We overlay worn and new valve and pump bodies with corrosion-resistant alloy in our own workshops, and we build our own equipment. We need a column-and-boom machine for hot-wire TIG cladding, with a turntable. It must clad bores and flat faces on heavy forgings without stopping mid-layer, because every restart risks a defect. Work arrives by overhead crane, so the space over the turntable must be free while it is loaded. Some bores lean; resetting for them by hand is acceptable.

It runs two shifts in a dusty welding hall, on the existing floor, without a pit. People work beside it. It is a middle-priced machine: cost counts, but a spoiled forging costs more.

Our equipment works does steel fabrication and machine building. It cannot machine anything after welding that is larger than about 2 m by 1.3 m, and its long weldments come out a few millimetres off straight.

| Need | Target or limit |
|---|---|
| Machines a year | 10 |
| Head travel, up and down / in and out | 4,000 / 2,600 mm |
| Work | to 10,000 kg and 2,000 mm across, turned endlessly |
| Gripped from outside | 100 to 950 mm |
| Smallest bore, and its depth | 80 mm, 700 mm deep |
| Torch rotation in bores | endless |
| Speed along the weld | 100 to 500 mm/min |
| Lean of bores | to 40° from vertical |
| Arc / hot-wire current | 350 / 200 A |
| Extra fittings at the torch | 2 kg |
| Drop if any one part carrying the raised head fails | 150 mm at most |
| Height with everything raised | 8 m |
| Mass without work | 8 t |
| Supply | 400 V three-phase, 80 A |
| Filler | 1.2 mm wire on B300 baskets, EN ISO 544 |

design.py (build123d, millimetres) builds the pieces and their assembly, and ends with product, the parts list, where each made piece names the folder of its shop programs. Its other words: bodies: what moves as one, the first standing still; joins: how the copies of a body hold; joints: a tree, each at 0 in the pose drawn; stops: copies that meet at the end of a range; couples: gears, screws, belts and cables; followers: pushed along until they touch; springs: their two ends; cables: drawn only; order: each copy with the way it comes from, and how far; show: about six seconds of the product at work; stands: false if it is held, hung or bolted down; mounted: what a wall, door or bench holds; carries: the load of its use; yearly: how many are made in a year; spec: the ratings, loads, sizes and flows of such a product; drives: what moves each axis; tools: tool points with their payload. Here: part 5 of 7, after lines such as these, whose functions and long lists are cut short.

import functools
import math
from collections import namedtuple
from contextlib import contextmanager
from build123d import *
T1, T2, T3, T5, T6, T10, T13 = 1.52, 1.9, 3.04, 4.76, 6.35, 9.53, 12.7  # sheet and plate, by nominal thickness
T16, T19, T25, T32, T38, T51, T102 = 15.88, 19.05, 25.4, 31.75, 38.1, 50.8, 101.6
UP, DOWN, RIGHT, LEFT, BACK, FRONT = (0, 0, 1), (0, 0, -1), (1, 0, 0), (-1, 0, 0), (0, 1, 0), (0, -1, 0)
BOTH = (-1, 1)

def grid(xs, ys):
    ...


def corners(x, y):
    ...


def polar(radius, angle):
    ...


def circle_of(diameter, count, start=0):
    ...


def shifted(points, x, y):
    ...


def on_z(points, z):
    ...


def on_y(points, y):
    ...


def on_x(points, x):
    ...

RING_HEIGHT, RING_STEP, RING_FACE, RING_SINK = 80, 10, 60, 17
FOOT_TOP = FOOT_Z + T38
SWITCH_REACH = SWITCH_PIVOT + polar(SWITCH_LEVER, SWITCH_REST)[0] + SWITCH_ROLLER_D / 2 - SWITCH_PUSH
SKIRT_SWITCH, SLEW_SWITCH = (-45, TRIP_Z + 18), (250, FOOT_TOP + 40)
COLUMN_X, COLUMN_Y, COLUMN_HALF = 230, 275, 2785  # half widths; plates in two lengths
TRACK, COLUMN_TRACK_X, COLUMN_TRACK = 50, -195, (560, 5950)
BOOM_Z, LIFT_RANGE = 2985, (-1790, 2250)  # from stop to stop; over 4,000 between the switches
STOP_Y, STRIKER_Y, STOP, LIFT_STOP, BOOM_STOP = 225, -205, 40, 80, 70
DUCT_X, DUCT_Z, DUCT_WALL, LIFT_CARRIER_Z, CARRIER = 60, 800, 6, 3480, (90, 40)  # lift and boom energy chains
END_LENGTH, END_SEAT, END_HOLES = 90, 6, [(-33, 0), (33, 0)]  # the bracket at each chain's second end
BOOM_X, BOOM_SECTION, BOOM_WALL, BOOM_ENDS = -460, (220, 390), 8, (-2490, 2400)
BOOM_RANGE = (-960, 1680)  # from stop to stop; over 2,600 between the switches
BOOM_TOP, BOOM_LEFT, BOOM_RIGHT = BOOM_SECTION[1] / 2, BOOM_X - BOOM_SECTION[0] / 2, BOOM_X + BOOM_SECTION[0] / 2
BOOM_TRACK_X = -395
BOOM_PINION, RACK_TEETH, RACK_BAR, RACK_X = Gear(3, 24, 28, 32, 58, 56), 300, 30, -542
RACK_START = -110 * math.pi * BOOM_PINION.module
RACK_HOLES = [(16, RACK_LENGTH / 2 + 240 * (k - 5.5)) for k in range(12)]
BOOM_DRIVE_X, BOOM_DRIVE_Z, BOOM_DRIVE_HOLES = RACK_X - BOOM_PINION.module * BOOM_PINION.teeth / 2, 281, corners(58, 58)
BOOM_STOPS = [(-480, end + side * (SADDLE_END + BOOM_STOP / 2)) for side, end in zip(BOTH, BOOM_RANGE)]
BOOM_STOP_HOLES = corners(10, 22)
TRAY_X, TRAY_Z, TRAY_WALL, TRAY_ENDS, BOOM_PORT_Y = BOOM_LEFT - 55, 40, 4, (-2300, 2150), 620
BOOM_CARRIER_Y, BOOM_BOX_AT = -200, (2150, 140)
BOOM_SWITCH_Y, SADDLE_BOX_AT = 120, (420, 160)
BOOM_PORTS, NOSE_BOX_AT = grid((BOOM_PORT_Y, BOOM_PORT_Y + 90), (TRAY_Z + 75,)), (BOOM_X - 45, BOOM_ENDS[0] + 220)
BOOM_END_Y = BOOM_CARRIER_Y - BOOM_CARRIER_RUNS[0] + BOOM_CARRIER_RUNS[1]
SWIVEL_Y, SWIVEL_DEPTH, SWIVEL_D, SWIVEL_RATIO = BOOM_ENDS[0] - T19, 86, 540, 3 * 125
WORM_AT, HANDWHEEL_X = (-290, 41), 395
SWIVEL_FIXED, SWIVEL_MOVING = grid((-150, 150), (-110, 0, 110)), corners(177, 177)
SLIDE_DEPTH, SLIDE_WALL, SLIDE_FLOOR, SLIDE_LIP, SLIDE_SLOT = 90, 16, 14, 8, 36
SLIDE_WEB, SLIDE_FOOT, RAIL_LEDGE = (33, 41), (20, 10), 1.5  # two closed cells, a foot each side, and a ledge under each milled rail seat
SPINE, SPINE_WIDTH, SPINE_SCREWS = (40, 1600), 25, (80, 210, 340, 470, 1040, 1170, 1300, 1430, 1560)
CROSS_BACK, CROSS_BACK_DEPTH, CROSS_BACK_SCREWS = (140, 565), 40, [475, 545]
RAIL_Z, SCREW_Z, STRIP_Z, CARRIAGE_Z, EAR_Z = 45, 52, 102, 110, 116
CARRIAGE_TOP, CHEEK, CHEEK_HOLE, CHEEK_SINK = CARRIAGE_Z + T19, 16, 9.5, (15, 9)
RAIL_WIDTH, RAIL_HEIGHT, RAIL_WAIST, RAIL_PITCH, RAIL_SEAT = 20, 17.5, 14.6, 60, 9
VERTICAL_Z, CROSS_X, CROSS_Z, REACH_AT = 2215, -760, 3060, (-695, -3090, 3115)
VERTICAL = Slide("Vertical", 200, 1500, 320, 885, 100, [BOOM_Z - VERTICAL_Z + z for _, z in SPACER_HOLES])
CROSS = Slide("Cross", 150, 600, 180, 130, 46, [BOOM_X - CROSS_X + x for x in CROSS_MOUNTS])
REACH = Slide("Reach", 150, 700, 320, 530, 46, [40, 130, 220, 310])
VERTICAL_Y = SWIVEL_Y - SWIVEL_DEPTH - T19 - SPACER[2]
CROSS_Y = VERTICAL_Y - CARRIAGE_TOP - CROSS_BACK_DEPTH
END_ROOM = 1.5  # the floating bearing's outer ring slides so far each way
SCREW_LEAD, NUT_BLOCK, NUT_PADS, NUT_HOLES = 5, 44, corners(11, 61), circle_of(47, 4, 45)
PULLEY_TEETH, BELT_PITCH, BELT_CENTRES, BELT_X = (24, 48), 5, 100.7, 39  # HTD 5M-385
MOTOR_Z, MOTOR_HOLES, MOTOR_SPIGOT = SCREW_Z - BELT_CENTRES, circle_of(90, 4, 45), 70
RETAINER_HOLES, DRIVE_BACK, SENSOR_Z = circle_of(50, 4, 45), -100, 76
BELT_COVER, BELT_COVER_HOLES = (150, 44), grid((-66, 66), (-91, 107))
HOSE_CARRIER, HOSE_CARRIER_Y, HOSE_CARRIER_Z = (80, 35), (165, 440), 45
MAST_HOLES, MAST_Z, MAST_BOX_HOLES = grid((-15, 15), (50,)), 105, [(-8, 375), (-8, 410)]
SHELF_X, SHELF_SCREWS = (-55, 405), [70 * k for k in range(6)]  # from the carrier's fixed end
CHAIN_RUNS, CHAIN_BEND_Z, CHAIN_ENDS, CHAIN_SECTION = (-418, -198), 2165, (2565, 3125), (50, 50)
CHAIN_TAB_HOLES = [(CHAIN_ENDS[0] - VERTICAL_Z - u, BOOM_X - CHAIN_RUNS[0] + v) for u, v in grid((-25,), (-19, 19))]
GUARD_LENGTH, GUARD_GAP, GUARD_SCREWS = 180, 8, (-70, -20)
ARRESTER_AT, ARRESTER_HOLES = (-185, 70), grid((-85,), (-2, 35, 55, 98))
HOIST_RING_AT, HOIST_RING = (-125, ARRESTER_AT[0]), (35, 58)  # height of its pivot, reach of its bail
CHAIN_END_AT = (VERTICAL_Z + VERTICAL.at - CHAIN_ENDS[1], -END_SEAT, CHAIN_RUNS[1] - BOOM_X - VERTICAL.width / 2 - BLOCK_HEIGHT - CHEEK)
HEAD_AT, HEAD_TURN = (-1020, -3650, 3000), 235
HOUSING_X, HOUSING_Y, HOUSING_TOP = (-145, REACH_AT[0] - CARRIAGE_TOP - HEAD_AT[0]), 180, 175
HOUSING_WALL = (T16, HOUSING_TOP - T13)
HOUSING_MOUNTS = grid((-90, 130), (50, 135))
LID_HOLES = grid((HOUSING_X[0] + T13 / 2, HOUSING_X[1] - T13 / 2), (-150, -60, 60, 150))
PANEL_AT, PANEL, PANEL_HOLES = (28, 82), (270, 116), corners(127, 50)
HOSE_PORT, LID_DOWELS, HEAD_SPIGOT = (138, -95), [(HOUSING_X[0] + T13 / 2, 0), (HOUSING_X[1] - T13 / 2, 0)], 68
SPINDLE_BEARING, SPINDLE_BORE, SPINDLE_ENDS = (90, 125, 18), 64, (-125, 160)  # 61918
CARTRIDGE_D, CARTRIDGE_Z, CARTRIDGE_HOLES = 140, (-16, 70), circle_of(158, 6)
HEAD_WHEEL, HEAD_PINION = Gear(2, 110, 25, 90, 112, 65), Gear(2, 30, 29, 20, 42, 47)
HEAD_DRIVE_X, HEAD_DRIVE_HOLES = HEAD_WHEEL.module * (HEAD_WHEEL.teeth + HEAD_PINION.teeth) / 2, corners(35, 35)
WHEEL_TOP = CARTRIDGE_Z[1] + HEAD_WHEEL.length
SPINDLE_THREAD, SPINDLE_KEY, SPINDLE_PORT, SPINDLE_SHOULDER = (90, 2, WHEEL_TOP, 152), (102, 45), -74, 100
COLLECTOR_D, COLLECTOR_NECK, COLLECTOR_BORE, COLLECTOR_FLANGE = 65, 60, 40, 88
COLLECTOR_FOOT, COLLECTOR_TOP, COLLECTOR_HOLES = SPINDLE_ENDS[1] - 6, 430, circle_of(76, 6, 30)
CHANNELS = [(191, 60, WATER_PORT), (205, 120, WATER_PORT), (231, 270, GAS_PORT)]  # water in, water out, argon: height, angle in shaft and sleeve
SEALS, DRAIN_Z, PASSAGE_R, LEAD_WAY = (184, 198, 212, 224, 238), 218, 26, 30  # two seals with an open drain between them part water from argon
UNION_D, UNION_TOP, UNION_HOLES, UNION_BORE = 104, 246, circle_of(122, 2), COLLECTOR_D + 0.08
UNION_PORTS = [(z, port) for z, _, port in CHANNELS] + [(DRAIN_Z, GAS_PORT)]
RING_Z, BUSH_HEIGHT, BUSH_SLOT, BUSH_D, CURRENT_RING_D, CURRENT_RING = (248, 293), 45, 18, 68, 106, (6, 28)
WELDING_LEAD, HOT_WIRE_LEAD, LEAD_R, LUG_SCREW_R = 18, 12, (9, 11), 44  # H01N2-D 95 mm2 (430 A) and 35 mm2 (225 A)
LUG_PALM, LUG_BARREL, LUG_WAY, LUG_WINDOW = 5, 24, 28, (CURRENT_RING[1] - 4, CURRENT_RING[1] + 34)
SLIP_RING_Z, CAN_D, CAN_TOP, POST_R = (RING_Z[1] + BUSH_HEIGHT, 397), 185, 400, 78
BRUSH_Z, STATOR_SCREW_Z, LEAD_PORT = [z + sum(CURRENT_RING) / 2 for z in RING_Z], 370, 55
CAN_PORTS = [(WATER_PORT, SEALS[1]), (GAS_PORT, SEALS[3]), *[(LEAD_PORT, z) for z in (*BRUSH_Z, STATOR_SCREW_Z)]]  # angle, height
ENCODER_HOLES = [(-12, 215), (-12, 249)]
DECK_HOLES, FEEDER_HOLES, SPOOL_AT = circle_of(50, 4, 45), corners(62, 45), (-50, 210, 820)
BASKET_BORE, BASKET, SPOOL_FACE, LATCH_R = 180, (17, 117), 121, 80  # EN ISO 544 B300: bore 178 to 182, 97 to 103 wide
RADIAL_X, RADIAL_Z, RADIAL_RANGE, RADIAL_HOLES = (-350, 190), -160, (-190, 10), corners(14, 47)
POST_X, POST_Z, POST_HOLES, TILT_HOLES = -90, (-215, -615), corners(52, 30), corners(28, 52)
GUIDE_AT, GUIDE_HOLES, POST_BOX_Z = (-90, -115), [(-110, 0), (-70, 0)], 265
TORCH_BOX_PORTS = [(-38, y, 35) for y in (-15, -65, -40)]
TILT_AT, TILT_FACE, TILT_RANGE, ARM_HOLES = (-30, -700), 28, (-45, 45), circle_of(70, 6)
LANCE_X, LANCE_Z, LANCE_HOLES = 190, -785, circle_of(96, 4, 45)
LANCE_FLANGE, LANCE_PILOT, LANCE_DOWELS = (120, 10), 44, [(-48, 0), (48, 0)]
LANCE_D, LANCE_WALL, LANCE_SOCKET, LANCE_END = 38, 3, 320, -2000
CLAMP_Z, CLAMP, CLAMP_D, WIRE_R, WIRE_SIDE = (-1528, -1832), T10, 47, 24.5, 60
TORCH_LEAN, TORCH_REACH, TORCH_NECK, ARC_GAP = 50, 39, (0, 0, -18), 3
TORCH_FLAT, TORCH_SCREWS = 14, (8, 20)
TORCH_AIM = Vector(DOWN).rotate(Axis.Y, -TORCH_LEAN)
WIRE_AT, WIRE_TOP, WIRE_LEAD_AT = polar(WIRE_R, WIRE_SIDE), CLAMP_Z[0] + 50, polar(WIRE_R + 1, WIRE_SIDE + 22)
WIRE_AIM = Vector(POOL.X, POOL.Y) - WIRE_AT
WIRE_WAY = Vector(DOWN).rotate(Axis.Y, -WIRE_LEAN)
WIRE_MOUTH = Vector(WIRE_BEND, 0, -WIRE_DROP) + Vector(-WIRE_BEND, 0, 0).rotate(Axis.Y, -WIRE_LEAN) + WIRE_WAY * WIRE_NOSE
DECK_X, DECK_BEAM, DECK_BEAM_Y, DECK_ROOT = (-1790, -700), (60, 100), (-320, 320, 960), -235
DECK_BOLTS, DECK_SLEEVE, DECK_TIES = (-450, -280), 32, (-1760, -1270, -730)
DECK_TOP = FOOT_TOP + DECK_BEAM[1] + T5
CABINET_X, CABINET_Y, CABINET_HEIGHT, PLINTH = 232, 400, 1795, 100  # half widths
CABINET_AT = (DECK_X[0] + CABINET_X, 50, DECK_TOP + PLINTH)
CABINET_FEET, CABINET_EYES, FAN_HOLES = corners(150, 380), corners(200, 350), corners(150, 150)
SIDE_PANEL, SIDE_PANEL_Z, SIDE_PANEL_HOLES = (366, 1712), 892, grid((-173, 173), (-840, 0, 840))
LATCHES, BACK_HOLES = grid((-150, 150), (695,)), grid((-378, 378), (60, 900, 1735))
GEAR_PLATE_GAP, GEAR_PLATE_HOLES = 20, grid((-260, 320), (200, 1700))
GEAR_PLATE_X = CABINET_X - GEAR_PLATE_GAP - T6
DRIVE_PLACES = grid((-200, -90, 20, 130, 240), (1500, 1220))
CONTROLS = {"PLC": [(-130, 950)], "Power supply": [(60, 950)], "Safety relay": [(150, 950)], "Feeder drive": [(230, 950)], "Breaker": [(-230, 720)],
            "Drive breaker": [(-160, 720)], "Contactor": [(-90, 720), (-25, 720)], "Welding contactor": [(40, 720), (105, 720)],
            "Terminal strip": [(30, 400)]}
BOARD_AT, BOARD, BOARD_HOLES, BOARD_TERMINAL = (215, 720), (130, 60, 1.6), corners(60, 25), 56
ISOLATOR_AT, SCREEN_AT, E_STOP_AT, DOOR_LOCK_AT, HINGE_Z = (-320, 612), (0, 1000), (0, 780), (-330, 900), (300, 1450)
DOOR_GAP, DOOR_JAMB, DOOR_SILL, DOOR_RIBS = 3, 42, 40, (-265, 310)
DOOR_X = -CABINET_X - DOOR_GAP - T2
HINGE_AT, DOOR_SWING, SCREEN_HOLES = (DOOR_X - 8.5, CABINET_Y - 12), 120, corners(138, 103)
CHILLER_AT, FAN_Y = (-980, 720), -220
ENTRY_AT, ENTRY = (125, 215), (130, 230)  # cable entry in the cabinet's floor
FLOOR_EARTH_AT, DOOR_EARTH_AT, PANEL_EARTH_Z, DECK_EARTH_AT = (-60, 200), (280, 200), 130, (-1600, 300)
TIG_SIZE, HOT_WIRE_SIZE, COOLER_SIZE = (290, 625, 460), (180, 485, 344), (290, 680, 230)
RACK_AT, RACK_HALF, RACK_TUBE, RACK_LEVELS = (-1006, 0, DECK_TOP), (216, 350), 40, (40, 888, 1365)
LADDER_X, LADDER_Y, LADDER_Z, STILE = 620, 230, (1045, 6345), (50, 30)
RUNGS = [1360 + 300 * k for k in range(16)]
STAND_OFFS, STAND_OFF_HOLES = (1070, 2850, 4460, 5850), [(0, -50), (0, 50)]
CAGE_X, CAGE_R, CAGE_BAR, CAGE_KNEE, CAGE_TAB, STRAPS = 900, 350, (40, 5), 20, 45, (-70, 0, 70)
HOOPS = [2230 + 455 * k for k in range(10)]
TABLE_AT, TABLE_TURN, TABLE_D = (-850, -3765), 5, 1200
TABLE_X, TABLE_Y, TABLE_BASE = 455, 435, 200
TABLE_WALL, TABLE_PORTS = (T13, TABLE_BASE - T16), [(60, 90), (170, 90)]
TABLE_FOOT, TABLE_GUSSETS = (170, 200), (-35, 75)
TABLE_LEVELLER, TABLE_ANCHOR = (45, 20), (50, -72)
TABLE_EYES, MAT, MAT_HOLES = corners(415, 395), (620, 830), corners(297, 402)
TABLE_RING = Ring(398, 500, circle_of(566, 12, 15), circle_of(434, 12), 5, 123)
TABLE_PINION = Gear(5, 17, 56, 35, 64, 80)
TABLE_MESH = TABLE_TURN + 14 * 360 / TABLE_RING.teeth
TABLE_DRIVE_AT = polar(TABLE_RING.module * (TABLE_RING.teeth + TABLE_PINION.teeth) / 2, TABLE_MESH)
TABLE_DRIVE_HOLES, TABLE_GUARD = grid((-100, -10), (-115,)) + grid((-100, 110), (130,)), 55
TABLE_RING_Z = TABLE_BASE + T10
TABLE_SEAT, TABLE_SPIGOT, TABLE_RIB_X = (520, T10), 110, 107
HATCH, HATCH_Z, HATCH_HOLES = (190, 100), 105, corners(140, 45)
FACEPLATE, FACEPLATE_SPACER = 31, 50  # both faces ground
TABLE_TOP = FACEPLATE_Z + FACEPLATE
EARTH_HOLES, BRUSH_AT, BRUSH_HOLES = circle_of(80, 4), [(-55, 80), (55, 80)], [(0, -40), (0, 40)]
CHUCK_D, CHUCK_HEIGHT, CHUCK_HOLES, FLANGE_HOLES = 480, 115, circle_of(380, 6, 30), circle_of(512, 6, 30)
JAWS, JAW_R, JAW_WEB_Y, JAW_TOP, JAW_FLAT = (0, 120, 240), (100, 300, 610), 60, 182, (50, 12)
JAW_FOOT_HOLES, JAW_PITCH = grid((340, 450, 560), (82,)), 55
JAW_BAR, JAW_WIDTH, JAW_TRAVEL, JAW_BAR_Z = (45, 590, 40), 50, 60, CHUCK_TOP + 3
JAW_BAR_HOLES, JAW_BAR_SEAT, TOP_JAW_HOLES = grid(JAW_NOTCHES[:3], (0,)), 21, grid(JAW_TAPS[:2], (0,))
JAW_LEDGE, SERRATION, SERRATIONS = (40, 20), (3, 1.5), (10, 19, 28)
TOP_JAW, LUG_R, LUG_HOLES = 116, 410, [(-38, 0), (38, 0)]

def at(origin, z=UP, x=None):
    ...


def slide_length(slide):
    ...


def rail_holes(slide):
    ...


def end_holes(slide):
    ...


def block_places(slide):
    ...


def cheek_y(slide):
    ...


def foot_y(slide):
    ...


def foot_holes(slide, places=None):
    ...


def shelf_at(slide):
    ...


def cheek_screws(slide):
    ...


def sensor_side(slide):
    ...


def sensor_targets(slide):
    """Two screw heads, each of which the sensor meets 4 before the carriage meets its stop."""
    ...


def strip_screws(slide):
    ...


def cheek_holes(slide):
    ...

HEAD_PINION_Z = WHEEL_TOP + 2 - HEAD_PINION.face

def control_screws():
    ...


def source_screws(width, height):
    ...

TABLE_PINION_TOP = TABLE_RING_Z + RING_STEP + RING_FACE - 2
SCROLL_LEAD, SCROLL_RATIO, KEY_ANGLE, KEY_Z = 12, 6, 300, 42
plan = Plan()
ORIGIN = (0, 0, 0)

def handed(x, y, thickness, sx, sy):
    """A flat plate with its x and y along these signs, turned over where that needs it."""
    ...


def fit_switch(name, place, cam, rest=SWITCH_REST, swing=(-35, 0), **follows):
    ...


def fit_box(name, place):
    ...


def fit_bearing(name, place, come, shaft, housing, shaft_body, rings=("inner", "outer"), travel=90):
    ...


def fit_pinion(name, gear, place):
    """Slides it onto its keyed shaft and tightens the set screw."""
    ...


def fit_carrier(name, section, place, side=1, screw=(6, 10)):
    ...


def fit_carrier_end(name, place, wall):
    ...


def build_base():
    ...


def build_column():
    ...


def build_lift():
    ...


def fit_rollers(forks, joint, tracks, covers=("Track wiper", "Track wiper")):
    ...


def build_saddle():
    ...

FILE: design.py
def build_boom(forks):
    plan.on("boom")
    with plan.group("boom weldment", LEFT, 900):
        boom = plan.put("Boom", (BOOM_X, 0, 0))
        for side, end in zip(BOTH, BOOM_RANGE):
            plan.put("Boom track", at((BOOM_TRACK_X, BOOM_ENDS[1] - 10, side * (BOOM_TOP + TRACK / 2)), FRONT), (0, 0, side), weld=boom)
            plan.put("Boom cam", at((BOOM_RIGHT, end + side * (BOOM_SWITCH_Y + SWITCH_REACH + STOP / 2), 0), RIGHT), RIGHT, weld=boom)
        plan.put("Boom nose plate", at((BOOM_X, BOOM_ENDS[0], 0), FRONT), FRONT, weld=boom)
        plan.put("Boom tail plate", at((BOOM_X, BOOM_ENDS[1], 0), BACK), BACK, weld=boom)
        plan.put("Boom tray", at((TRAY_X, TRAY_ENDS[1], TRAY_Z), FRONT), LEFT, weld=boom)
        fit_carrier_end("Boom carrier end", at((TRAY_X, BOOM_END_Y, TRAY_Z + TRAY_WALL), UP, FRONT), TRAY_WALL)
        plan.put("Boom rack", (RACK_X, RACK_START, BOOM_TOP))
        plan.screws(8, 40, on_z(shifted(RACK_HOLES, RACK_X, RACK_START), BOOM_TOP + RACK_BAR))
    plan.joint("boom", "slide", "saddle", (BOOM_TRACK_X, 0, 0), FRONT, range=BOOM_RANGE)
    plan.on("saddle")
    fit_rollers(forks, "boom", ["Boom track-1", "Boom track-2"], ("Stop plate", "Track wiper"))
    turn = Rot(0, 0, 180 / BOOM_PINION.teeth)
    with plan.group("boom drive"):
        plan.unit([("Boom gear motor", (BOOM_DRIVE_X, 0, BOOM_DRIVE_Z)), ("Boom shaft", Pos(BOOM_DRIVE_X, 0, BOOM_DRIVE_Z) * turn, "boom pinion")])
        fit_pinion("Boom pinion", BOOM_PINION, Pos(BOOM_DRIVE_X, 0, BOOM_TOP + 2) * turn)
    plan.screws(10, 30, on_z(shifted(BOOM_DRIVE_HOLES, BOOM_DRIVE_X, 0), BOOM_DRIVE_Z + 15), singly=True)
    plan.joint("boom pinion", "hinge", "saddle", (BOOM_DRIVE_X, 0, BOOM_DRIVE_Z), UP)
    plan.couple("boom pinion", "boom", ["Boom pinion-1", "Boom rack-1"], ratio=-360 / (math.pi * BOOM_PINION.module * BOOM_PINION.teeth))
    fit_carrier("Boom carrier", CARRIER, at((TRAY_X, BOOM_CARRIER_Y, BOOM_DRIVE_Z + CARRIER[1] / 2), RIGHT, FRONT))
    plan.on("boom")
    stops = plan.put("Boom stop", on_z(BOOM_STOPS, -BOOM_TOP - STOP), DOWN)
    plan.screws(8, 50, [p for place in BOOM_STOPS for p in on_z(shifted(BOOM_STOP_HOLES, *place), -BOOM_TOP - STOP)], DOWN)
    for k, (end, stop) in enumerate(zip(BOOM_RANGE, stops), 1):
        plan.stop("boom", end, stop, f"Stop plate-{k}")
    plan.bushes("Cable bush", on_x(BOOM_PORTS, BOOM_LEFT), LEFT, boom)
    fit_box("Junction box", Pos(*NOSE_BOX_AT, BOOM_TOP))
    fit_box("Junction box", at((BOOM_LEFT, *BOOM_BOX_AT), LEFT, UP))


def build_swivel():
    plan.on("boom", at((BOOM_X, SWIVEL_Y, BOOM_Z), FRONT))
    housing, ring, worm = plan.unit([("Swivel housing", ORIGIN), ("Swivel ring", ORIGIN, "swivel"), ("Swivel worm", at((0, *WORM_AT), RIGHT), "handwheel")])
    plan.screws(16, 45, on_z(SWIVEL_FIXED, -T19), DOWN)
    plan.on("handwheel")
    with plan.inside(at((HANDWHEEL_X, *WORM_AT), RIGHT)):
        plan.put("Handwheel", travel=60)
        plan.screws(8, 10, [(0, 20, -13)], BACK, "Set screw")
    plan.on("swivel")
    plan.put("Swivel plate", (0, 0, SWIVEL_DEPTH))
    plan.screws(16, 45, on_z(SWIVEL_MOVING, SWIVEL_DEPTH + T19))
    plan.put("Slide spacer", [(side * foot_y(VERTICAL), 0, SWIVEL_DEPTH + T19) for side in BOTH])
    plan.joint("swivel", "hinge", "boom", (0, 0, SWIVEL_DEPTH / 2), UP, range=[-45, 45], after={"lift": 900}, holds_by=[ring, housing])
    plan.joint("handwheel", "hinge", "boom", (0, *WORM_AT), RIGHT)
    plan.couple("handwheel", "swivel", [worm, ring], ratio=SWIVEL_RATIO, unit=True)


FRAMES = {"Vertical": at((BOOM_X, VERTICAL_Y, VERTICAL_Z), FRONT, UP), "Cross": at((CROSS_X, CROSS_Y, CROSS_Z), FRONT),
          "Reach": at(REACH_AT, LEFT, FRONT), "Housing": Pos(*HEAD_AT), "Head": Pos(*HEAD_AT) * Rot(0, 0, HEAD_TURN)}


def mount_profile(slide):
    """Screws it down by both feet; the carrier's shelf lies under the upper row of heads."""
    sole = SLIDE_FOOT[1]
    if slide is VERTICAL:
        with plan.group("vertical slide bed"):
            plan.put("Slide spine")
            plan.put("Vertical profile")
            plan.screws(12, 30, [(x, 0, SLIDE_FLOOR) for x in SPINE_SCREWS])
        plan.screws(12, 120, [(x, 0, SLIDE_FLOOR) for x in slide.mounts])
        plan.screws(8, 120, on_z(foot_holes(slide), sole))
        return
    if slide is CROSS:
        plan.put("Cross back", (0, 0, -CROSS_BACK_DEPTH))
    plan.put(f"{slide.name} profile")
    with plan.group(f"{slide.name.lower()} shelf", BACK, 60):
        plan.put("Carrier shelf", (shelf_at(slide), 0, sole))
        fit_carrier_end("Hose carrier end", at((shelf_at(slide), HOSE_CARRIER_Y[0] - END_SEAT, HOSE_CARRIER_Z), BACK), T3)
    if slide is CROSS:
        for length, places in ((70, slide.mounts), (30, CROSS_BACK_SCREWS)):
            plan.screws(8, length, [(x, y, sole + T3 * (y > 0)) for x, y in foot_holes(slide, places)])
    else:
        plan.screws(8, 30, on_z(foot_holes(slide), sole))
        plan.screws(8, 12, [(shelf_at(slide) + x, foot_y(slide), sole + T3) for x in SHELF_SCREWS])

def build_slide(slide, base):
    name, length, wide = slide.name.lower(), slide_length(slide), slide is VERTICAL
    screw_body, rotor_body, outside = f"{name} screw", f"{name} rotor", length + T19
    plan.on(base, FRAMES[slide.name])
    mount_profile(slide)
    plan.screws(5, 10, sensor_targets(slide), (0, sensor_side(slide), 0))
    for side in BOTH:
        with plan.inside(at((0, side * slide.width / 2, RAIL_Z), (0, side, 0))):
            plan.on(base)
            plan.put(f"{slide.name} rail", travel=25)
            plan.screws(5, 22, [(x, 0, RAIL_SEAT) for x in rail_holes(slide)])
            plan.on(name)
            plan.put("Rail block", [(slide.at + x, 0, 0) for x in block_places(slide)], RIGHT, length)
    with plan.group(f"{name} ball screw set", RIGHT, length + 40):
        flange = slide.at - NUT_BLOCK / 2
        screw, nut = plan.unit([(f"{slide.name} ball screw", at((0, 0, SCREW_Z), RIGHT), screw_body), ("Ball nut", at((flange, 0, SCREW_Z), RIGHT))])
        plan.put("Nut block", (slide.at, 0, 0), RIGHT, length)
        plan.screws(6, 20, on_x(shifted(NUT_HOLES, 0, SCREW_Z), flange - 10), LEFT)
    plan.on(base)
    idle = plan.put("Wide idle plate" if wide else "Idle plate", at(ORIGIN, LEFT, FRONT), LEFT, 40)
    plan.screws(8, 35, on_x(end_holes(slide), -T19), LEFT)
    fit_bearing("Floating bearing", at((END_ROOM - T19, 0, SCREW_Z), RIGHT), LEFT, [screw], [], screw_body, travel=30)
    drive = plan.put("Wide drive plate" if wide else "Drive plate", at((length, 0, 0), RIGHT), RIGHT, 80)
    plan.screws(8, 35, on_x(end_holes(slide), outside - 8.5), RIGHT)
    fit_bearing("Fixed bearing", at((outside, 0, SCREW_Z), LEFT), RIGHT, [screw], drive, screw_body)
    for x, way in ((outside, RIGHT), (-T19, LEFT)):
        plan.put("Bearing retainer", at((x, 0, SCREW_Z), way), way, 60)
        plan.screws(5, 12, on_x(shifted(RETAINER_HOLES, 0, SCREW_Z), x + way[0] * T3), way, "Button screw")
    motor = at((length, 0, MOTOR_Z), RIGHT, FRONT)
    plan.unit([("Slide servo", motor), ("Slide servo rotor", motor, rotor_body)], LEFT, 48)
    plan.put("Motor nut plate", at((outside, 0, MOTOR_Z), RIGHT), RIGHT, 60)
    plan.screws(5, 35, on_x(shifted(MOTOR_HOLES, 0, MOTOR_Z), length - 8), LEFT, singly=True, room=165)
    plan.on(screw_body)
    plan.put("Screw lock nut", at((outside, 0, SCREW_Z), RIGHT), RIGHT, 60)
    pulleys = []
    for body, wheel, bore, place in ((rotor_body, "Motor pulley", 19, at((length + BELT_X, 0, MOTOR_Z), LEFT, FRONT)),
                                     (screw_body, "Screw pulley", 12, at((length + BELT_X, 0, SCREW_Z), RIGHT))):
        plan.on(body)
        pulleys += plan.put(wheel, place, RIGHT, 60)
        with plan.inside(place):
            plan.screws(5, 6, [(0, bore / 2 + 6, 14)], BACK, "Set screw")
    plan.on(base)
    belt, = plan.put("Slide belt", at((length + BELT_X, 0, SCREW_Z), RIGHT), "wound")  # laid over the pulleys with the motor slid in
    plan.put("Belt cover", at((outside, 0, 0), RIGHT), RIGHT, 60)
    plan.screws(5, 50, on_x(BELT_COVER_HOLES, outside + BELT_COVER[1] - 6), RIGHT)
    plan.put(f"{slide.name} strip", (0, 0, STRIP_Z))
    plan.put("Wide strip clamp" if wide else "Strip clamp", [(x, 0, STRIP_Z + T1) for x in (-T19 / 2, length + T19 / 2)])
    plan.screws(5, 12, on_z(strip_screws(slide), STRIP_Z + T1 + T3), kind="Button screw")
    plan.on(name)
    for side in BOTH:
        middle = (slide.at, side * cheek_y(slide), 0)
        if slide is CROSS:
            plan.put("Short cheek", at(middle, UP, (side, 0, 0)), (0, side, 0), 10)
        else:
            plan.put("Long cheek", middle)
        plan.screws(5, 22, on_y(shifted(cheek_holes(slide), slide.at, 0), side * (cheek_y(slide) + CHEEK / 2)), (0, side, 0))
    if slide is CROSS:
        with plan.group("cross carriage weldment"):
            carriage = plan.put("Cross carriage", (slide.at, 0, CARRIAGE_Z))
            with plan.inside(FRAMES["Cross"].inverse() * FRAMES["Reach"]):
                arm = plan.put("Reach arm", (0, 0, -T25), RIGHT, weld=carriage)
                plan.put("Reach gusset", at((0, -27, 0), FRONT), DOWN, weld=carriage + arm)
    else:
        carriage = plan.put(f"{slide.name} carriage", (slide.at, 0, CARRIAGE_Z))
    with plan.inside(Pos(slide.at, 0, CARRIAGE_TOP)):
        plan.screws(8, 25, on_z(grid(cheek_screws(slide), (-cheek_y(slide), cheek_y(slide))), -CHEEK_SINK[1]))
        plan.screws(6, 35, on_z(NUT_PADS, 0), kind="Sunk screw")
    side = sensor_side(slide)
    with plan.inside(at((slide.at, side * (cheek_y(slide) + CHEEK / 2), MAST_HOLES[0][1]), (0, side, 0), (side, 0, 0))):
        plan.put("Slide sensor", travel=50)
        plan.screws(6, 20, [(x, 0, 10) for x, _ in MAST_HOLES])
    travel = [slide.carriage / 2 - slide.at, length - slide.carriage / 2 - slide.at]
    plan.joint(name, "slide", base, (slide.at, 0, RAIL_Z), RIGHT, range=travel, **({"after": {"lift": 900}} if wide else {}))
    plan.joint(screw_body, "hinge", base, (length, 0, SCREW_Z), RIGHT)
    plan.joint(rotor_body, "hinge", base, (length, 0, MOTOR_Z), RIGHT)
    plan.couple(screw_body, name, [screw, nut], ratio=-360 / SCREW_LEAD, unit=True)
    plan.couple(rotor_body, screw_body, pulleys, belt=belt)
    for end, stop in zip(travel, idle + drive):
        plan.stop(name, end, *carriage, stop)


def dress_vertical_slide():
    plan.on("vertical", FRAMES["Vertical"])
    with plan.inside(at((VERTICAL.at, -cheek_y(VERTICAL) - CHEEK / 2, 0), FRONT, LEFT)):
        with plan.group("vertical chain end", travel=20):
            plan.put("Chain bracket")
            fit_carrier_end("Vertical carrier end", at(CHAIN_END_AT, BACK), T3)
        plan.screws(6, 16, [(x, -z, T3) for x, z in MAST_HOLES])
    plan.put("Hoist ring", at((VERTICAL.at + HOIST_RING_AT[0], HOIST_RING_AT[1], CARRIAGE_Z), DOWN), DOWN, 20)
    plan.on("swivel")
    with plan.inside(at((slide_length(VERTICAL) + T19, 0, 0), RIGHT)):
        plan.put("Arrester arm")
        plan.screws(8, 35, on_z(ARRESTER_HOLES, T19))
        plan.put("Load arrester", (*ARRESTER_AT, 0), DOWN, 30)
    plan.put("Vertical carrier", at((CHAIN_ENDS[0] - VERTICAL_Z, BOOM_X - CHAIN_RUNS[0], -CHAIN_SECTION[0] / 2), UP, LEFT), "threaded")
    plan.screws(6, 16, on_z(CHAIN_TAB_HOLES, -3), DOWN)


def dress_slide(slide, base):
    plan.on(slide.name.lower(), FRAMES[slide.name])
    plan.put("Carrier mast", (slide.at, 0, MAST_Z), BACK, 20)
    plan.screws(6, 16, on_y(shifted(MAST_HOLES, slide.at, 0), cheek_y(slide) + CHEEK / 2 + T6), BACK)
    fit_carrier(f"{slide.name} carrier", HOSE_CARRIER, at((slide.at + 25, HOSE_CARRIER_Y[1] + HOSE_CARRIER[1] / 2, HOSE_CARRIER_Z), DOWN))
    if slide is REACH:
        plan.put("Head junction box", (slide.at, 0, MAST_Z + T6))
        plan.screws(6, 10, on_z(shifted(MAST_BOX_HOLES, slide.at, 0), MAST_Z + T6 + 4))
        plan.on(base)
        with plan.inside(Pos(slide_length(slide), 0, 0)):
            plan.put("Motor guard", (0, 0, DRIVE_BACK - T2 - GUARD_GAP), DOWN)
            for side in BOTH:
                plan.screws(5, 10, [(T19 / 2, side * (slide.width / 2 + T2), z) for z in GUARD_SCREWS], (0, side, 0), "Button screw")


def build_head():
    turn = Rot(0, 0, HEAD_TURN)
    plan.on("reach", FRAMES["Housing"])
    with plan.group("head housing", LEFT):
        floor = plan.put("Housing floor")
        walls = plan.put("Housing side", at((HOUSING_X[0], 0, 0), RIGHT), weld=floor)
        walls = walls + plan.put("Housing mount", at((HOUSING_X[1] - T13, 0, 0), RIGHT), weld=floor)
        plan.put("Housing front", at((0, T13 - HOUSING_Y, 0), FRONT), FRONT, weld=floor + walls)
        plan.put("Housing back", at((0, HOUSING_Y, 0), FRONT), BACK, weld=floor + walls)
    plan.screws(10, 30, on_x(HOUSING_MOUNTS, HOUSING_X[1] - T13), LEFT)
    plan.put("Hose bush", (*HOSE_PORT, 0), DOWN, press=floor)
    with plan.group("spindle cartridge", DOWN):
        cartridge = plan.put("Bearing cartridge")
        for z, come in ((CARTRIDGE_Z[0], DOWN), (CARTRIDGE_Z[1] - SPINDLE_BEARING[2], UP)):
            fit_bearing("Spindle bearing", (0, 0, z), come, ["Spindle-1"], cartridge, "head")
        plan.on("head")
        with plan.inside(turn):
            plan.put("Spindle", come=DOWN)
            plan.put("Spindle key", come=RIGHT, travel=70)
    plan.on("reach")
    plan.screws(6, 30, on_z(CARTRIDGE_HOLES, CARTRIDGE_Z[0]), DOWN, room=150)
    plan.on("head", FRAMES["Head"])
    plan.put("Head wheel", (0, 0, CARTRIDGE_Z[1]))
    plan.put("Spindle lock nut", (0, 0, WHEEL_TOP))
    for side in BOTH:
        plan.bushes("Cable bush", [(0, side * 55, SPINDLE_PORT)], (0, side, 0), ["Spindle-1"])
    with plan.group("collector shaft set"):
        plan.put("Collector shaft")
        plan.put("Hose nipple", [at((*polar(PASSAGE_R, angle), COLLECTOR_FOOT), DOWN) for _, angle, _ in CHANNELS], DOWN, 30)
    plan.screws(5, 16, on_z(COLLECTOR_HOLES, SPINDLE_ENDS[1] + 8))
    plan.on("reach", FRAMES["Housing"])
    posts = grid((0,), (-POST_R, POST_R))
    for wall, place in zip(walls, LID_DOWELS):
        plan.dowels(6, 16, [(*place, HOUSING_WALL[1] - 9)], UP, [wall])
    with plan.group("head lid"):
        plan.put("Housing lid", (0, 0, HOUSING_WALL[1]))
        plan.put("Brush post", on_z(posts, 0))
        plan.screws(6, 25, on_z(posts, HOUSING_WALL[1]), DOWN)
    plan.screws(6, 25, on_z(LID_HOLES, HOUSING_TOP))
    plan.put("Hose bush", at((*HOSE_PORT, HOUSING_TOP), DOWN), press=["Housing lid-1"])
    plan.put("Housing panel", at((PANEL_AT[0], -HOUSING_Y, PANEL_AT[1]), FRONT), FRONT)
    plan.screws(4, 10, on_y(shifted(PANEL_HOLES, *PANEL_AT), -HOUSING_Y - T2), FRONT, "Button screw")
    with plan.group("rotary union"):
        plan.put("Union sleeve")
        plan.put("Union seal", [(0, 0, z) for z in SEALS], travel=90, singly=True)
        for z, port in UNION_PORTS:
            out = (*polar(1, port), 0)
            plan.put("Union fitting", at((*polar(UNION_D / 2, port), z), out), out, 30)
    plan.put("Union screw", on_z(UNION_HOLES, HOUSING_TOP), travel=25)
    for z, angle, lug in zip(RING_Z, (0, 180), ("Welding lug", "Hot wire lug")):
        plan.on("head", FRAMES["Head"] * Pos(0, 0, z) * Rot(0, 0, angle))
        with plan.group(f"ring for the {lug.lower()}"):
            bush = plan.put("Ring bush")
            plan.put("Current ring", come=DOWN, glue=bush)
            for side in BOTH:
                plan.screws(6, 16, [(0, side * (COLLECTOR_NECK / 2 + 16), (CURRENT_RING[1] + BUSH_HEIGHT) / 2)], (0, side, 0), "Set screw")
        plan.put(lug, (0, 0, CURRENT_RING[1]), [(0, 0, LUG_BARREL + 1), (70, 0, 0)])  # crimped on its lead, which goes in first
        plan.screws(8, 20, [(LUG_SCREW_R, 0, CURRENT_RING[1] + LUG_PALM)])
    plan.on("reach", FRAMES["Housing"])
    for angle in (0, 180):
        with plan.inside(Rot(0, 0, angle)):
            plan.put("Collector brush", [(0, 0, z) for z in BRUSH_Z])
            plan.screws(4, 20, on_y(grid((-8, 8), BRUSH_Z), POST_R + 7), BACK, "Button screw")
    plan.unit([("Slip ring stator", ORIGIN), ("Slip ring rotor", turn, "head")])
    plan.screws(4, 20, [(0, POST_R + 7, STATOR_SCREW_Z)], BACK, "Button screw")
    plan.on("head", FRAMES["Head"])
    plan.screws(4, 4, [(0, COLLECTOR_NECK / 2 + 4, SLIP_RING_Z[0] + 4)], BACK, "Set screw")
    plan.on("reach", FRAMES["Housing"])
    can = plan.put("Collector can")
    for angle, z in CAN_PORTS:
        plan.put("Lead bush", at((*polar(CAN_D / 2, angle), z), (*polar(1, angle), 0)), (*polar(1, angle), 0), 15, press=can)
    plan.put("Collector cap", (0, 0, CAN_TOP))
    plan.screws(6, 20, on_z(posts, CAN_TOP + T6))
    mesh = Rot(0, 0, (180 - HEAD_TURN * HEAD_WHEEL.teeth) / HEAD_PINION.teeth)
    with plan.group("head drive", travel=100):
        plan.unit([("Head gear motor", (HEAD_DRIVE_X, 0, HOUSING_TOP)), ("Head shaft", Pos(HEAD_DRIVE_X, 0, HOUSING_TOP) * mesh, "head pinion")])
        fit_pinion("Head pinion", HEAD_PINION, Pos(HEAD_DRIVE_X, 0, HEAD_PINION_Z) * mesh)
    plan.screws(6, 20, on_z(shifted(HEAD_DRIVE_HOLES, HEAD_DRIVE_X, 0), HOUSING_TOP + 10))
    plan.joint("head", "hinge", "reach", (0, 0, sum(CARTRIDGE_Z) / 2), UP)
    plan.joint("head pinion", "hinge", "reach", (HEAD_DRIVE_X, 0, HOUSING_TOP), UP)
    plan.couple("head pinion", "head", ["Head pinion-1", "Head wheel-1"], ratio=-HEAD_WHEEL.teeth / HEAD_PINION.teeth)


def build_wire_feed():
    deck_top = COLLECTOR_TOP + T10
    plan.on("head", FRAMES["Head"])
    with plan.group("feeder deck weldment"):
        deck = plan.put("Feeder deck", (0, 0, COLLECTOR_TOP))
        plan.put("Spool post", at((SPOOL_AT[0] - T16, 0, 0), RIGHT), weld=deck)
    plan.screws(6, 20, on_z(DECK_HOLES, deck_top), kind="Sunk screw")
    plan.unit([("Wire feeder", (0, 0, deck_top)), ("Feeder encoder", (0, 0, deck_top))])
    plan.screws(6, 16, on_z(FEEDER_HOLES, deck_top + 8), singly=True)
    plan.screws(4, 10, on_y(shifted(ENCODER_HOLES, 0, deck_top), 39), BACK, "Button screw")
    with plan.inside(at(SPOOL_AT, RIGHT)):
        axle, adapter = plan.unit([("Spool axle", ORIGIN), ("Spool adapter", ORIGIN, "spool")])
        plan.screws(16, 40, [(0, 0, -T16)], DOWN, "Bolt")
        plan.on("spool")
        plan.put("Wire spool")
        plan.put("Spool clip", [Rot(0, 0, angle) for angle in (0, 120, 240)])
        plan.screws(5, 16, on_z(circle_of(2 * LATCH_R, 3), SPOOL_FACE + 4))
        plan.joint("spool", "hinge", "head", (0, 0, 67), UP, holds_by=[adapter, axle])


def build_torch():
    top, middle = SPINDLE_ENDS[0], (RADIAL_X[0], 0, RADIAL_Z)
    plan.on("head", FRAMES["Head"])
    *_, screw, carriage = plan.unit([
        ("Radial slide", ORIGIN), *[("Radial rail", at((0, side * 35, RADIAL_Z), (0, side, 0))) for side in BOTH], ("Radial servo", at(middle, LEFT, FRONT)),
        ("Radial screw", at(middle, RIGHT), "radial screw"), ("Radial carriage", (POST_X, 0, 0), "radial")], DOWN)
    plan.screws(6, 20, on_z(RADIAL_HOLES, top - 10), DOWN, room=120)
    with plan.group("hose guide weldment", FRONT, 120):
        holder = plan.put("Hose guide plate", (0, 0, top))
        plan.put("Hose guide", at((*GUIDE_AT, top), DOWN), DOWN, weld=holder)
    plan.screws(6, 16, on_z(GUIDE_HOLES, top + T6))
    plan.joint("radial", "slide", "head", (POST_X, 0, RADIAL_Z), RIGHT, range=RADIAL_RANGE)
    plan.joint("radial screw", "hinge", "head", middle, RIGHT)
    plan.couple("radial screw", "radial", [screw, carriage], ratio=-360 / 4, unit=True)
    plan.on("radial")
    with plan.inside(Pos(POST_X, 0, 0)):
        with plan.group("torch post weldment", DOWN):
            post = plan.put("Torch post", (0, 0, POST_Z[1] + T10))
            plan.put("Post top", (0, 0, POST_Z[0] - T10), weld=post)
            plan.put("Post foot", (0, 0, POST_Z[1]), DOWN, weld=post)
        plan.screws(8, 20, on_z(POST_HOLES, POST_Z[0] - T10), DOWN, singly=True)
        plan.unit([("Tilt gear motor", (0, 0, POST_Z[1])), ("Tilt flange", at((TILT_AT[0] - POST_X, 0, TILT_AT[1]), BACK), "tilt")], DOWN)
        plan.screws(8, 20, on_z(TILT_HOLES, POST_Z[1] + T10))
        with plan.inside(at((0, 40, POST_Z[1] + T10 + POST_BOX_Z), BACK, LEFT)):
            fit_box("Torch box", Location())
            plan.put("Union fitting", [at(p, LEFT) for p in TORCH_BOX_PORTS], LEFT, 30)
    plan.joint("tilt", "hinge", "radial", (TILT_AT[0], 0, TILT_AT[1]), FRONT, range=TILT_RANGE)
    plan.on("tilt")
    with plan.group("tilt arm weldment", BACK):
        shelf = plan.put("Lance shelf", (LANCE_X, 0, LANCE_Z))
        plan.put("Tilt arm", at((TILT_AT[0], TILT_FACE + T19, TILT_AT[1]), FRONT), weld=shelf)
    plan.screws(8, 30, on_y(shifted(ARM_HOLES, *TILT_AT), TILT_FACE + T19), BACK)
    flange_z = LANCE_Z - T13 - LANCE_FLANGE[1]
    with plan.inside(Pos(LANCE_X, 0, 0)):
        plan.dowels(6, 16, [(*LANCE_DOWELS[0], LANCE_Z - 6)], DOWN, shelf)
        plan.put("Lance insulator", (0, 0, LANCE_Z - T13), DOWN)
        with plan.group("lance set", DOWN, 60):
            lance = plan.put("Lance", (0, 0, LANCE_END))
            socket = plan.put("Lance socket", (0, 0, flange_z - LANCE_SOCKET), travel=360, weld=lance)
            flange = plan.put("Lance flange", (0, 0, flange_z), weld=socket)
            plan.dowels(6, 16, [(*LANCE_DOWELS[1], flange_z)], UP, flange)
            plan.put("Shoulder washer", [at(p, DOWN) for p in on_z(LANCE_HOLES, flange_z)], DOWN, 30)
            with plan.inside(Rot(0, 0, WIRE_SIDE)):
                clamps = plan.put("Lance clamp", (0, 0, CLAMP_Z[0]), DOWN, 500)
                plan.put("Lance sleeve", (0, 0, CLAMP_Z[1] + CLAMP), DOWN, 500, press=lance)  # shrunk on
                clamps = clamps + plan.put("Lance clamp", (0, 0, CLAMP_Z[1]), DOWN)
                plan.screws(4, 4, [(-LANCE_D / 2 - 4, 0, z + CLAMP / 2) for z in CLAMP_Z], LEFT, "Set screw")
            sleeves = [plan.put("Guide sleeve", (*WIRE_AT, z), DOWN, 30, glue=[clamp])[0] for z, clamp in zip(CLAMP_Z, clamps)]  # with ceramic cement
            with plan.inside(at((*WIRE_AT, WIRE_TOP), UP, WIRE_AIM)):
                guide = plan.put("Wire guide", come=DOWN, travel=600, glue=sleeves)
                plan.put("Contact tip", at(WIRE_MOUTH, WIRE_WAY, BACK), tuple(WIRE_WAY), 10)
            plan.put("Guide terminal", (0, 0, WIRE_TOP - 34), travel=40, crimp=guide)
            neck = Pos(0, 0, LANCE_END) * at(TORCH_NECK, TORCH_AIM, BACK)
            plan.unit([("Torch body", (0, 0, LANCE_END)), ("Gas cup", neck), ("Electrode", neck)], DOWN)
            plan.screws(4, 4, [(-TORCH_FLAT - 4, 0, LANCE_END + z) for z in TORCH_SCREWS], LEFT, "Set screw")
        plan.washed_screws(8, 40, on_z(LANCE_HOLES, flange_z - 3), DOWN)
        return plan.point(tuple((neck * Pos(0, 0, TORCH_REACH)).position))


def build_platform():
    middle = FOOT_TOP + DECK_BEAM[1] / 2
    plan.on("column", Location())
    with plan.group("platform weldment", travel=100):
        beams = plan.put("Deck beam", [at((DECK_X[0], y, middle), RIGHT) for y in DECK_BEAM_Y[:2]], singly=True)
        for beam, y in zip(beams, DECK_BEAM_Y):
            plan.put("Deck sleeve", [(x, y, FOOT_TOP) for x in DECK_BOLTS], weld=[beam])
        beams = beams + plan.put("Deck back beam", at((DECK_X[0], DECK_BEAM_Y[2], middle), RIGHT))
        for k in (0, 1):
            plan.put("Deck tie", [at((x, DECK_BEAM_Y[k] + DECK_BEAM[0] / 2, middle), BACK) for x in DECK_TIES], weld=beams[k:k + 2])
        deck = plan.put("Deck", (0, 0, DECK_TOP - T5), weld=beams)
        plinths = plan.put("Plinth", [at((DECK_X[0], CABINET_AT[1] + y, DECK_TOP + PLINTH / 2), RIGHT) for x, y in CABINET_FEET if x > 0], weld=deck)
        for x, y in CABINET_FEET:
            plan.nuts(8, [Vector(CABINET_AT) + (x, y, -5)], DOWN, (math.copysign(1, x), 0, 0), 120, weld=[plinths[y > 0]])
        plan.earth((*DECK_EARTH_AT, DECK_TOP), UP, deck)
        with plan.inside(Pos(*RACK_AT)):
            x, y = (half - RACK_TUBE / 2 for half in RACK_HALF)
            posts = plan.put("Rack post", on_z(corners(x, y), 0), weld=deck)
            heights = [z - RACK_TUBE / 2 for z in RACK_LEVELS]
            for k, side in enumerate(BOTH):
                plan.put("Rack cross bar", [at((RACK_TUBE / 2 - x, side * y, z), RIGHT) for z in heights], (0, side, 0), 60, weld=posts[k::2])
                plan.put("Rack side bar", [at((side * x, RACK_TUBE / 2 - y, z), BACK) for z in heights], (side, 0, 0), 60, weld=posts[2 * k:2 * k + 2])
            shelves = [plan.put("Rack shelf", (0, 0, RACK_LEVELS[k]), FRONT, 750, weld=[f"Rack cross bar-{k + 1}", f"Rack cross bar-{k + 4}"]) for k in (0, 1)]
        # One cam throws this lever either way, and it springs back to the middle
        fit_switch("slew switch", at((DECK_X[1], *SLEW_SWITCH), RIGHT, DOWN), "Slew cam-1", rest=0, swing=(-35, 35), pushed=True)
    plan.screws(16, 130, on_z(grid(DECK_BOLTS, DECK_BEAM_Y[:2]), FOOT_TOP + DECK_BEAM[1]), kind="Bolt", singly=True, room=400)
    plan.put("Chiller", (*CHILLER_AT, DECK_TOP), rests=deck)
    with plan.inside(Pos(*RACK_AT) * Pos(0, 0, T3)):
        cooler = plan.put("Cooler", (0, 0, RACK_LEVELS[0]), FRONT, 750, rests=shelves[0])
        for name, (width, depth, height), place, under in (("TIG", TIG_SIZE, (0, -25, RACK_LEVELS[0] + COOLER_SIZE[2]), cooler),
                                                           ("Hot wire", HOT_WIRE_SIZE, (20, -90, RACK_LEVELS[1]), shelves[1])):
            with plan.inside(Pos(*place)):
                plan.put(f"{name} source", come=FRONT, travel=750, rests=under)
                plan.put(f"{name} panel", come=FRONT)
                plan.screws(4, 10, on_y(source_screws(width, height), 2 - depth / 2), FRONT, "Button screw")
        plan.put("Ignition box", (-128, -190, RACK_LEVELS[1]), FRONT, rests=shelves[1])


def fit_control_gear():
    def on_plate(places):
        return [at((GEAR_PLATE_X, y, z), LEFT, FRONT) for y, z in places]

    with plan.group("control gear", RIGHT, 260):
        plan.put("Gear plate", at((GEAR_PLATE_X, 0, 0), RIGHT))
        for name, places in {"Large servo drive": DRIVE_PLACES[:3], "Inverter": DRIVE_PLACES[3:4], "Small servo drive": DRIVE_PLACES[4:], **CONTROLS}.items():
            plan.put(name, on_plate(places), LEFT)
        plan.screws(5, 10, on_x(control_screws(), GEAR_PLATE_X - 3), LEFT)
        plan.put("Board standoff", on_plate(shifted(BOARD_HOLES, *BOARD_AT)), LEFT)
        plan.put("Arc voltage board", on_plate([BOARD_AT])[0] * Pos(0, 0, 10), LEFT)
        plan.screws(3, 6, on_x(shifted(BOARD_HOLES, *BOARD_AT), GEAR_PLATE_X - 10 - BOARD[2]), LEFT)
        plan.put("Gear plate spacer", [at(p, RIGHT) for p in on_x(GEAR_PLATE_HOLES, GEAR_PLATE_X + T6)], RIGHT)
        plan.screws(6, 16, on_x(GEAR_PLATE_HOLES, GEAR_PLATE_X), LEFT)
        plan.put("Cabinet back", at((CABINET_X, 0, 0), RIGHT), RIGHT)
        plan.screws(6, 10, on_x(GEAR_PLATE_HOLES, CABINET_X + T2), RIGHT)
        plan.put("Isolator", at((CABINET_X + T2, *ISOLATOR_AT), RIGHT), RIGHT)
        plan.put("Panel nut", at((CABINET_X + T2, *ISOLATOR_AT), RIGHT), LEFT)


def build_cabinet():
    plan.on("column", Pos(*CABINET_AT))
    sides = [at((0, side * CABINET_Y, 0), (0, side, 0), (-side, 0, 0)) for side in BOTH]
    with plan.group("cabinet shell"):
        floor = plan.put("Cabinet floor")
        frames = plan.put("Cabinet frame", [side * Pos(0, 0, -T3) for side in sides], weld=floor)
        for side, frame in zip(BOTH, frames):
            plan.nuts(5, on_y(shifted(SIDE_PANEL_HOLES, 0, SIDE_PANEL_Z), side * (CABINET_Y - T3)), (0, -side, 0), weld=[frame])
            plan.nuts(5, [p for p in on_x(BACK_HOLES, CABINET_X - T3) if side * p[1] > 0], LEFT, (0, -side, 0), weld=[frame])
        plan.earth((*FLOOR_EARTH_AT, T3), UP, floor)
        plan.put("Cabinet roof", (0, 0, CABINET_HEIGHT - T6), weld=frames)
        sills = plan.put("Door sill", [at((-CABINET_X, 0, z), RIGHT) for z in (T3, CABINET_HEIGHT - T6 - DOOR_SILL)], LEFT, weld=frames)
        plan.put("Cabinet eye", on_z(CABINET_EYES, CABINET_HEIGHT))
        plan.nuts(12, on_z(CABINET_EYES, CABINET_HEIGHT - T6), DOWN)
        plan.put("Entry grommet", (*ENTRY_AT, 0), UP, 30, press=floor)
        plan.on("door")
        door = plan.put("Cabinet door", at((DOOR_X, 0, 0), RIGHT), LEFT)
        plan.put("Door rib", [(DOOR_X + T2 + 10, y, 2 * DOOR_SILL) for y in DOOR_RIBS], RIGHT, 500, weld=door)
        plan.earth((DOOR_X + T2, *DOOR_EARTH_AT), RIGHT, door)
        for z in HINGE_Z:
            pin, eye = plan.unit([("Hinge pin leaf", (*HINGE_AT, z), "column"), ("Hinge eye leaf", (*HINGE_AT, z))], LEFT)
            plan.join([pin], "weld", frames[1:])
            plan.join([eye], "weld", door)
        screen, button, lock = (at((DOOR_X, *place), LEFT, FRONT) for place in (SCREEN_AT, E_STOP_AT, DOOR_LOCK_AT))
        plan.put("Operator panel", screen, LEFT)
        plan.screws(4, 8, on_x(shifted(SCREEN_HOLES, *SCREEN_AT), DOOR_X + T2), RIGHT, "Button screw")
        plan.put("Emergency stop", button, LEFT)
        plan.unit([("Door lock", lock), ("Door knob", lock, "door lock")], LEFT)
        plan.put("Panel nut", [button, lock], RIGHT, 250)
        plan.on("door lock")
        plan.put("Door tongue", lock, RIGHT, 250)
        plan.screws(5, 10, [(DOOR_X + 11, *DOOR_LOCK_AT)], RIGHT, "Button screw")
        plan.on("column")
        plan.put("Door seal", at((-CABINET_X, 0, 0), LEFT, FRONT), "wound", glue=frames + sills)  # laid round the frame from its roll, with the door open
        fit_control_gear()
    plan.screws(8, 20, on_z(CABINET_FEET, T3), singly=True)
    plan.screws(5, 10, on_x(BACK_HOLES, CABINET_X + T2), RIGHT, "Button screw")
    for k, side in enumerate(sides, 1):
        with plan.inside(side * Pos(0, SIDE_PANEL_Z, 0)):
            with plan.group(f"side panel {k}"):
                panel = plan.put("Cabinet panel")
                plan.earth((0, PANEL_EARTH_Z - SIDE_PANEL_Z, 0), DOWN, panel)
            plan.screws(5, 10, on_z(SIDE_PANEL_HOLES, T1), kind="Button screw")
            plan.put("Panel pull", on_z(LATCHES, T1), snap=panel)
    plan.put("Roof fan", (0, FAN_Y, CABINET_HEIGHT))
    plan.screws(5, 10, on_z(shifted(FAN_HOLES, 0, FAN_Y), CABINET_HEIGHT + 3), kind="Button screw")
    plan.joint("door", "hinge", "column", (*HINGE_AT, HINGE_Z[0]), DOWN, range=[0, DOOR_SWING], after={"door lock": 90}, holds_by="hand")
    plan.stop("door", DOOR_SWING, *door, pin)
    plan.joint("door lock", "hinge", "door", (DOOR_X, *DOOR_LOCK_AT), RIGHT, holds_by=["Door knob-1", "Door lock-1"])


def build_ladder():
    plan.on("column", Location())
    with plan.group("ladder", RIGHT, 900):
        stiles = plan.put("Stile", [(LADDER_X, side * LADDER_Y, LADDER_Z[0]) for side in BOTH], RIGHT, singly=True)
        plan.put("Rung", [at((LADDER_X, STILE[1] / 2 - LADDER_Y, z), BACK) for z in RUNGS], RIGHT, weld=stiles)
        for side, stile in zip(BOTH, stiles):
            bars = plan.put("Stand off", [at((COLUMN_X + T6, side * LADDER_Y, z), RIGHT) for z in STAND_OFFS], LEFT, weld=[stile])
            feet = plan.put("Stand off foot", [at((COLUMN_X, side * LADDER_Y, z), RIGHT) for z in STAND_OFFS], LEFT)
            plan.joins += [[foot, bar, "weld"] for foot, bar in zip(feet, bars)]
        hoops = plan.put("Cage hoop", [(CAGE_X, 0, z) for z in HOOPS], RIGHT, weld=stiles)
        for angle in STRAPS:
            with plan.inside(Pos(CAGE_X, 0, HOOPS[0] - CAGE_BAR[0] / 2) * Rot(0, 0, angle)):
                plan.put("Cage strap", (CAGE_R + CAGE_BAR[1], 0, 0), RIGHT, weld=hoops)
    plan.screws(12, 20, [(COLUMN_X + T6, y, z + v) for y, z in grid((-LADDER_Y, LADDER_Y), STAND_OFFS) for _, v in STAND_OFF_HOLES], RIGHT, "Bolt")

def build_table_base():
    plan.on("ground", Pos(*TABLE_AT))
    middle = TABLE_Y - TABLE_FOOT[1] / 2
    feet = {(sx, sy): handed(sx * TABLE_X, sy * middle, T13, sx, -sy) for sx, sy in grid(BOTH, BOTH)}
    mesh = (*polar(1, TABLE_MESH), 0)
    with plan.group("table base", FRONT):
        top = plan.put("Table top", (0, 0, TABLE_WALL[1]))
        sides = plan.put("Table side", [at((x, 0, 0), RIGHT) for x in (-TABLE_X, TABLE_X - T13)], DOWN, weld=top)
        ribs = plan.put("Table rib", [at((x, 0, 0), RIGHT) for x in (-TABLE_RIB_X - T13, TABLE_RIB_X)], DOWN, weld=top)
        fronts = [plan.put(name, at((0, y, 0), FRONT), DOWN, weld=top + sides + ribs)[0] for name, y in (("Table front", T13 - TABLE_Y), ("Table back", TABLE_Y))]
        plan.put("Table ring seat", (0, 0, TABLE_BASE), weld=top)
        for (sx, sy), place in feet.items():
            foot = plan.put("Table foot", place, DOWN, weld=[sides[sx > 0], fronts[sy > 0]])
            plan.put("Table gusset", [at((sx * TABLE_X, sy * (middle - y) + sx * T13 / 2, T13), (0, -sx, 0), (sx, 0, 0)) for y in TABLE_GUSSETS],
                     (sx, 0, 0), weld=foot + [sides[sx > 0]])
        plan.bushes("Cable bush", on_x(TABLE_PORTS, -TABLE_X), LEFT, sides[:1])
        with plan.group("table drive", DOWN):
            plan.unit([("Table gear motor", (*TABLE_DRIVE_AT, TABLE_WALL[1])), ("Table shaft", at((*TABLE_DRIVE_AT, TABLE_WALL[1]), UP, mesh), "table pinion")])
            fit_pinion("Table pinion", TABLE_PINION, at((*TABLE_DRIVE_AT, TABLE_PINION_TOP), DOWN, mesh))
        plan.screws(10, 25, on_z(shifted(TABLE_DRIVE_HOLES, *TABLE_DRIVE_AT), TABLE_WALL[1] - 14), DOWN, room=200)
        plan.put("Earth brush", on_z(BRUSH_AT, TABLE_WALL[1]), DOWN, 400)
        plan.screws(6, 20, [p for place in BRUSH_AT for p in on_z(shifted(BRUSH_HOLES, *place), TABLE_WALL[1] - 8)], DOWN, room=200)
    plan.screws(12, 30, [(*tuple((foot * Pos(*TABLE_LEVELLER)).position)[:2], 30) for foot in feet.values()])
    with plan.inside(at((0, TABLE_Y, HATCH_Z), BACK)):
        plan.put("Table hatch")
        plan.screws(6, 12, on_z(HATCH_HOLES, T3))
    with plan.group("ring plate weldment"):
        seat = plan.put("Table ring plate", (0, 0, TABLE_BASE))
        plan.put("Table pinion guard", at(Vector(mesh) * TABLE_GUARD + (*TABLE_DRIVE_AT, TABLE_RING_Z), -Vector(mesh), UP), weld=seat)
    plan.screws(6, 20, on_z(MAT_HOLES, TABLE_RING_Z))
    plan.put("Table eye", [Pos(x, y, TABLE_BASE) * Rot(0, 0, 60 * (x > 0)) for x, y in TABLE_EYES])
    plan.unit([("Table inner ring", (0, 0, TABLE_RING_Z)), ("Table outer ring", Pos(0, 0, TABLE_RING_Z) * Rot(0, 0, TABLE_TURN), "table")])
    plan.screws(16, 80, on_z(TABLE_RING.inner_holes, TABLE_RING_Z + RING_HEIGHT - RING_STEP - RING_SINK))
    plan.joint("table", "hinge", "ground", (0, 0, TABLE_RING_Z + RING_HEIGHT / 2), UP)
    plan.joint("table pinion", "hinge", "ground", (*TABLE_DRIVE_AT, TABLE_WALL[1]), UP)
    plan.couple("table pinion", "table", ["Table pinion-1", "Table outer ring-1"], ratio=-TABLE_RING.teeth / TABLE_PINION.teeth)


def build_faceplate():
    plan.on("table", Pos(*TABLE_AT, TABLE_TOP) * Rot(0, 0, TABLE_TURN))
    plan.put("Faceplate spacer", (0, 0, -FACEPLATE - FACEPLATE_SPACER))
    with plan.group("faceplate set"):
        plan.put("Faceplate", (0, 0, -FACEPLATE))
        plan.put("Earth disc", (0, 0, -FACEPLATE - T10), DOWN)
        plan.screws(10, 30, on_z(EARTH_HOLES, -FACEPLATE - T10), DOWN)
    plan.screws(16, 100, on_z(TABLE_RING.outer_holes, -RING_SINK))
    key_way = (*polar(1, KEY_ANGLE), 0)
    with plan.group("chuck set"):
        body, scroll, key, *masters = plan.unit([
            ("Chuck body", (0, 0, T19)), ("Chuck scroll", (0, 0, T19), "scroll"), ("Chuck pinion", at((0, 0, T19 + KEY_Z), key_way), "chuck key"),
            *[("Master jaw", Pos(0, 0, T19) * Rot(0, 0, angle), f"jaw {k + 1}") for k, angle in enumerate(JAWS)]])
        plan.put("Chuck flange", come=DOWN)
        plan.screws(12, 40, on_z(CHUCK_HOLES, 0), DOWN, "Sunk screw")
    plan.screws(10, 40, on_z(FLANGE_HOLES, T19), kind="Sunk screw")
    plan.joint("chuck key", "hinge", "table", (*polar(200, KEY_ANGLE), T19 + KEY_Z), key_way, range=[0, 360 * SCROLL_RATIO * JAW_TRAVEL / SCROLL_LEAD], holds_by=[key, body])
    plan.joint("scroll", "hinge", "table", (0, 0, T19 + 72), UP)
    plan.couple("scroll", "chuck key", [scroll, key], ratio=1 / SCROLL_RATIO, unit=True)
    for k, (angle, master) in enumerate(zip(JAWS, masters)):
        jaw = f"jaw {k + 1}"
        plan.on("table")
        with plan.inside(Rot(0, 0, angle + 60)):
            plan.put("Table lug", at((LUG_R - T25 / 2, 0, 0), RIGHT))
            plan.screws(10, 40, [(LUG_R, y, 20) for y, _ in LUG_HOLES])
        with plan.inside(Rot(0, 0, angle)):
            for side in BOTH:
                with plan.group(f"{jaw} beam {side:+}"):
                    foot = plan.put("Jaw foot", handed(0, 0, JAW_FLAT[1], 1, side))
                    web = plan.put("Jaw web", at((0, side * JAW_WEB_Y + T13 / 2, 0), FRONT), weld=foot)
                    plan.put("Jaw ledge", (0, side * (JAW_WEB_Y - (T13 + JAW_LEDGE[0]) / 2), JAW_BAR_Z - JAW_LEDGE[1] - 0.3), (0, -side, 0), weld=web)
                    plan.put("Jaw strip", (0, side * (JAW_WEB_Y + 6), JAW_TOP - JAW_FLAT[1]), weld=web)
                plan.screws(12, 30, [(x, side * y, JAW_FLAT[1]) for x, y in JAW_FOOT_HOLES])
            plan.on(jaw)
            plan.put("Jaw bar", (0, 0, JAW_BAR_Z))
            plan.screws(12, 40, on_z(JAW_BAR_HOLES, JAW_BAR_Z + JAW_BAR_SEAT))
            plan.put("Top jaw", (0, 0, JAW_BAR_Z + JAW_BAR[2]), travel=150)
            plan.screws(12, 60, on_z(TOP_JAW_HOLES, JAW_BAR_Z + JAW_BAR[2] + 30))
            plan.joint(jaw, "slide", "table", (160, 0, T19 + 92), RIGHT)
            plan.couple(jaw, "scroll", [master, scroll], ratio=SCROLL_LEAD / 360, unit=True)
    plan.on("work")
    with plan.inside(Pos(0, 0, JAW_BAR_Z + JAW_BAR[2] + TOP_JAW) * Rot(0, 0, -TABLE_TURN)):
        plan.put("Workpiece", travel=60)
        plan.joint("work", "slide", "table", ORIGIN, UP, range=[0, 50], loose=True)


build_base()
build_table_base()
build_faceplate()
build_column()
build_lift()
build_boom(build_saddle())
build_swivel()
build_slide(VERTICAL, "swivel")
build_slide(CROSS, "vertical")
dress_slide(CROSS, "vertical")
dress_vertical_slide()
build_slide(REACH, "cross")
dress_slide(REACH, "cross")
build_head()
build_wire_feed()
ARC_POINT = build_torch()
build_platform()
build_cabinet()
build_ladder()


# ---------------------------------------------------------------- chains, cables and hoses, routed where the covers hide them

CABLES = []
POWER, SIGNAL, SLEEVE, YELLOW_LEAD = "black rubber", "#8d9192 plastic", "#b9ab98 plastic", "#cfc98a plastic"
RED_HOSE, BLUE_HOSE, AIR_TUBE = "#a5483f plastic", "#2f5f86 plastic", "#1f74d6 plastic"
EARTH_WIRE = "#8fae2b plastic"
TRUNK, LANE_Y, LANE_Z = 20, 420, DECK_TOP + 45
TERMINAL_X, TERMINAL_Z = CABINET_AT[0] + GEAR_PLATE_X - 36, CABINET_AT[2] + CONTROLS["Terminal strip"][0][1] - 58
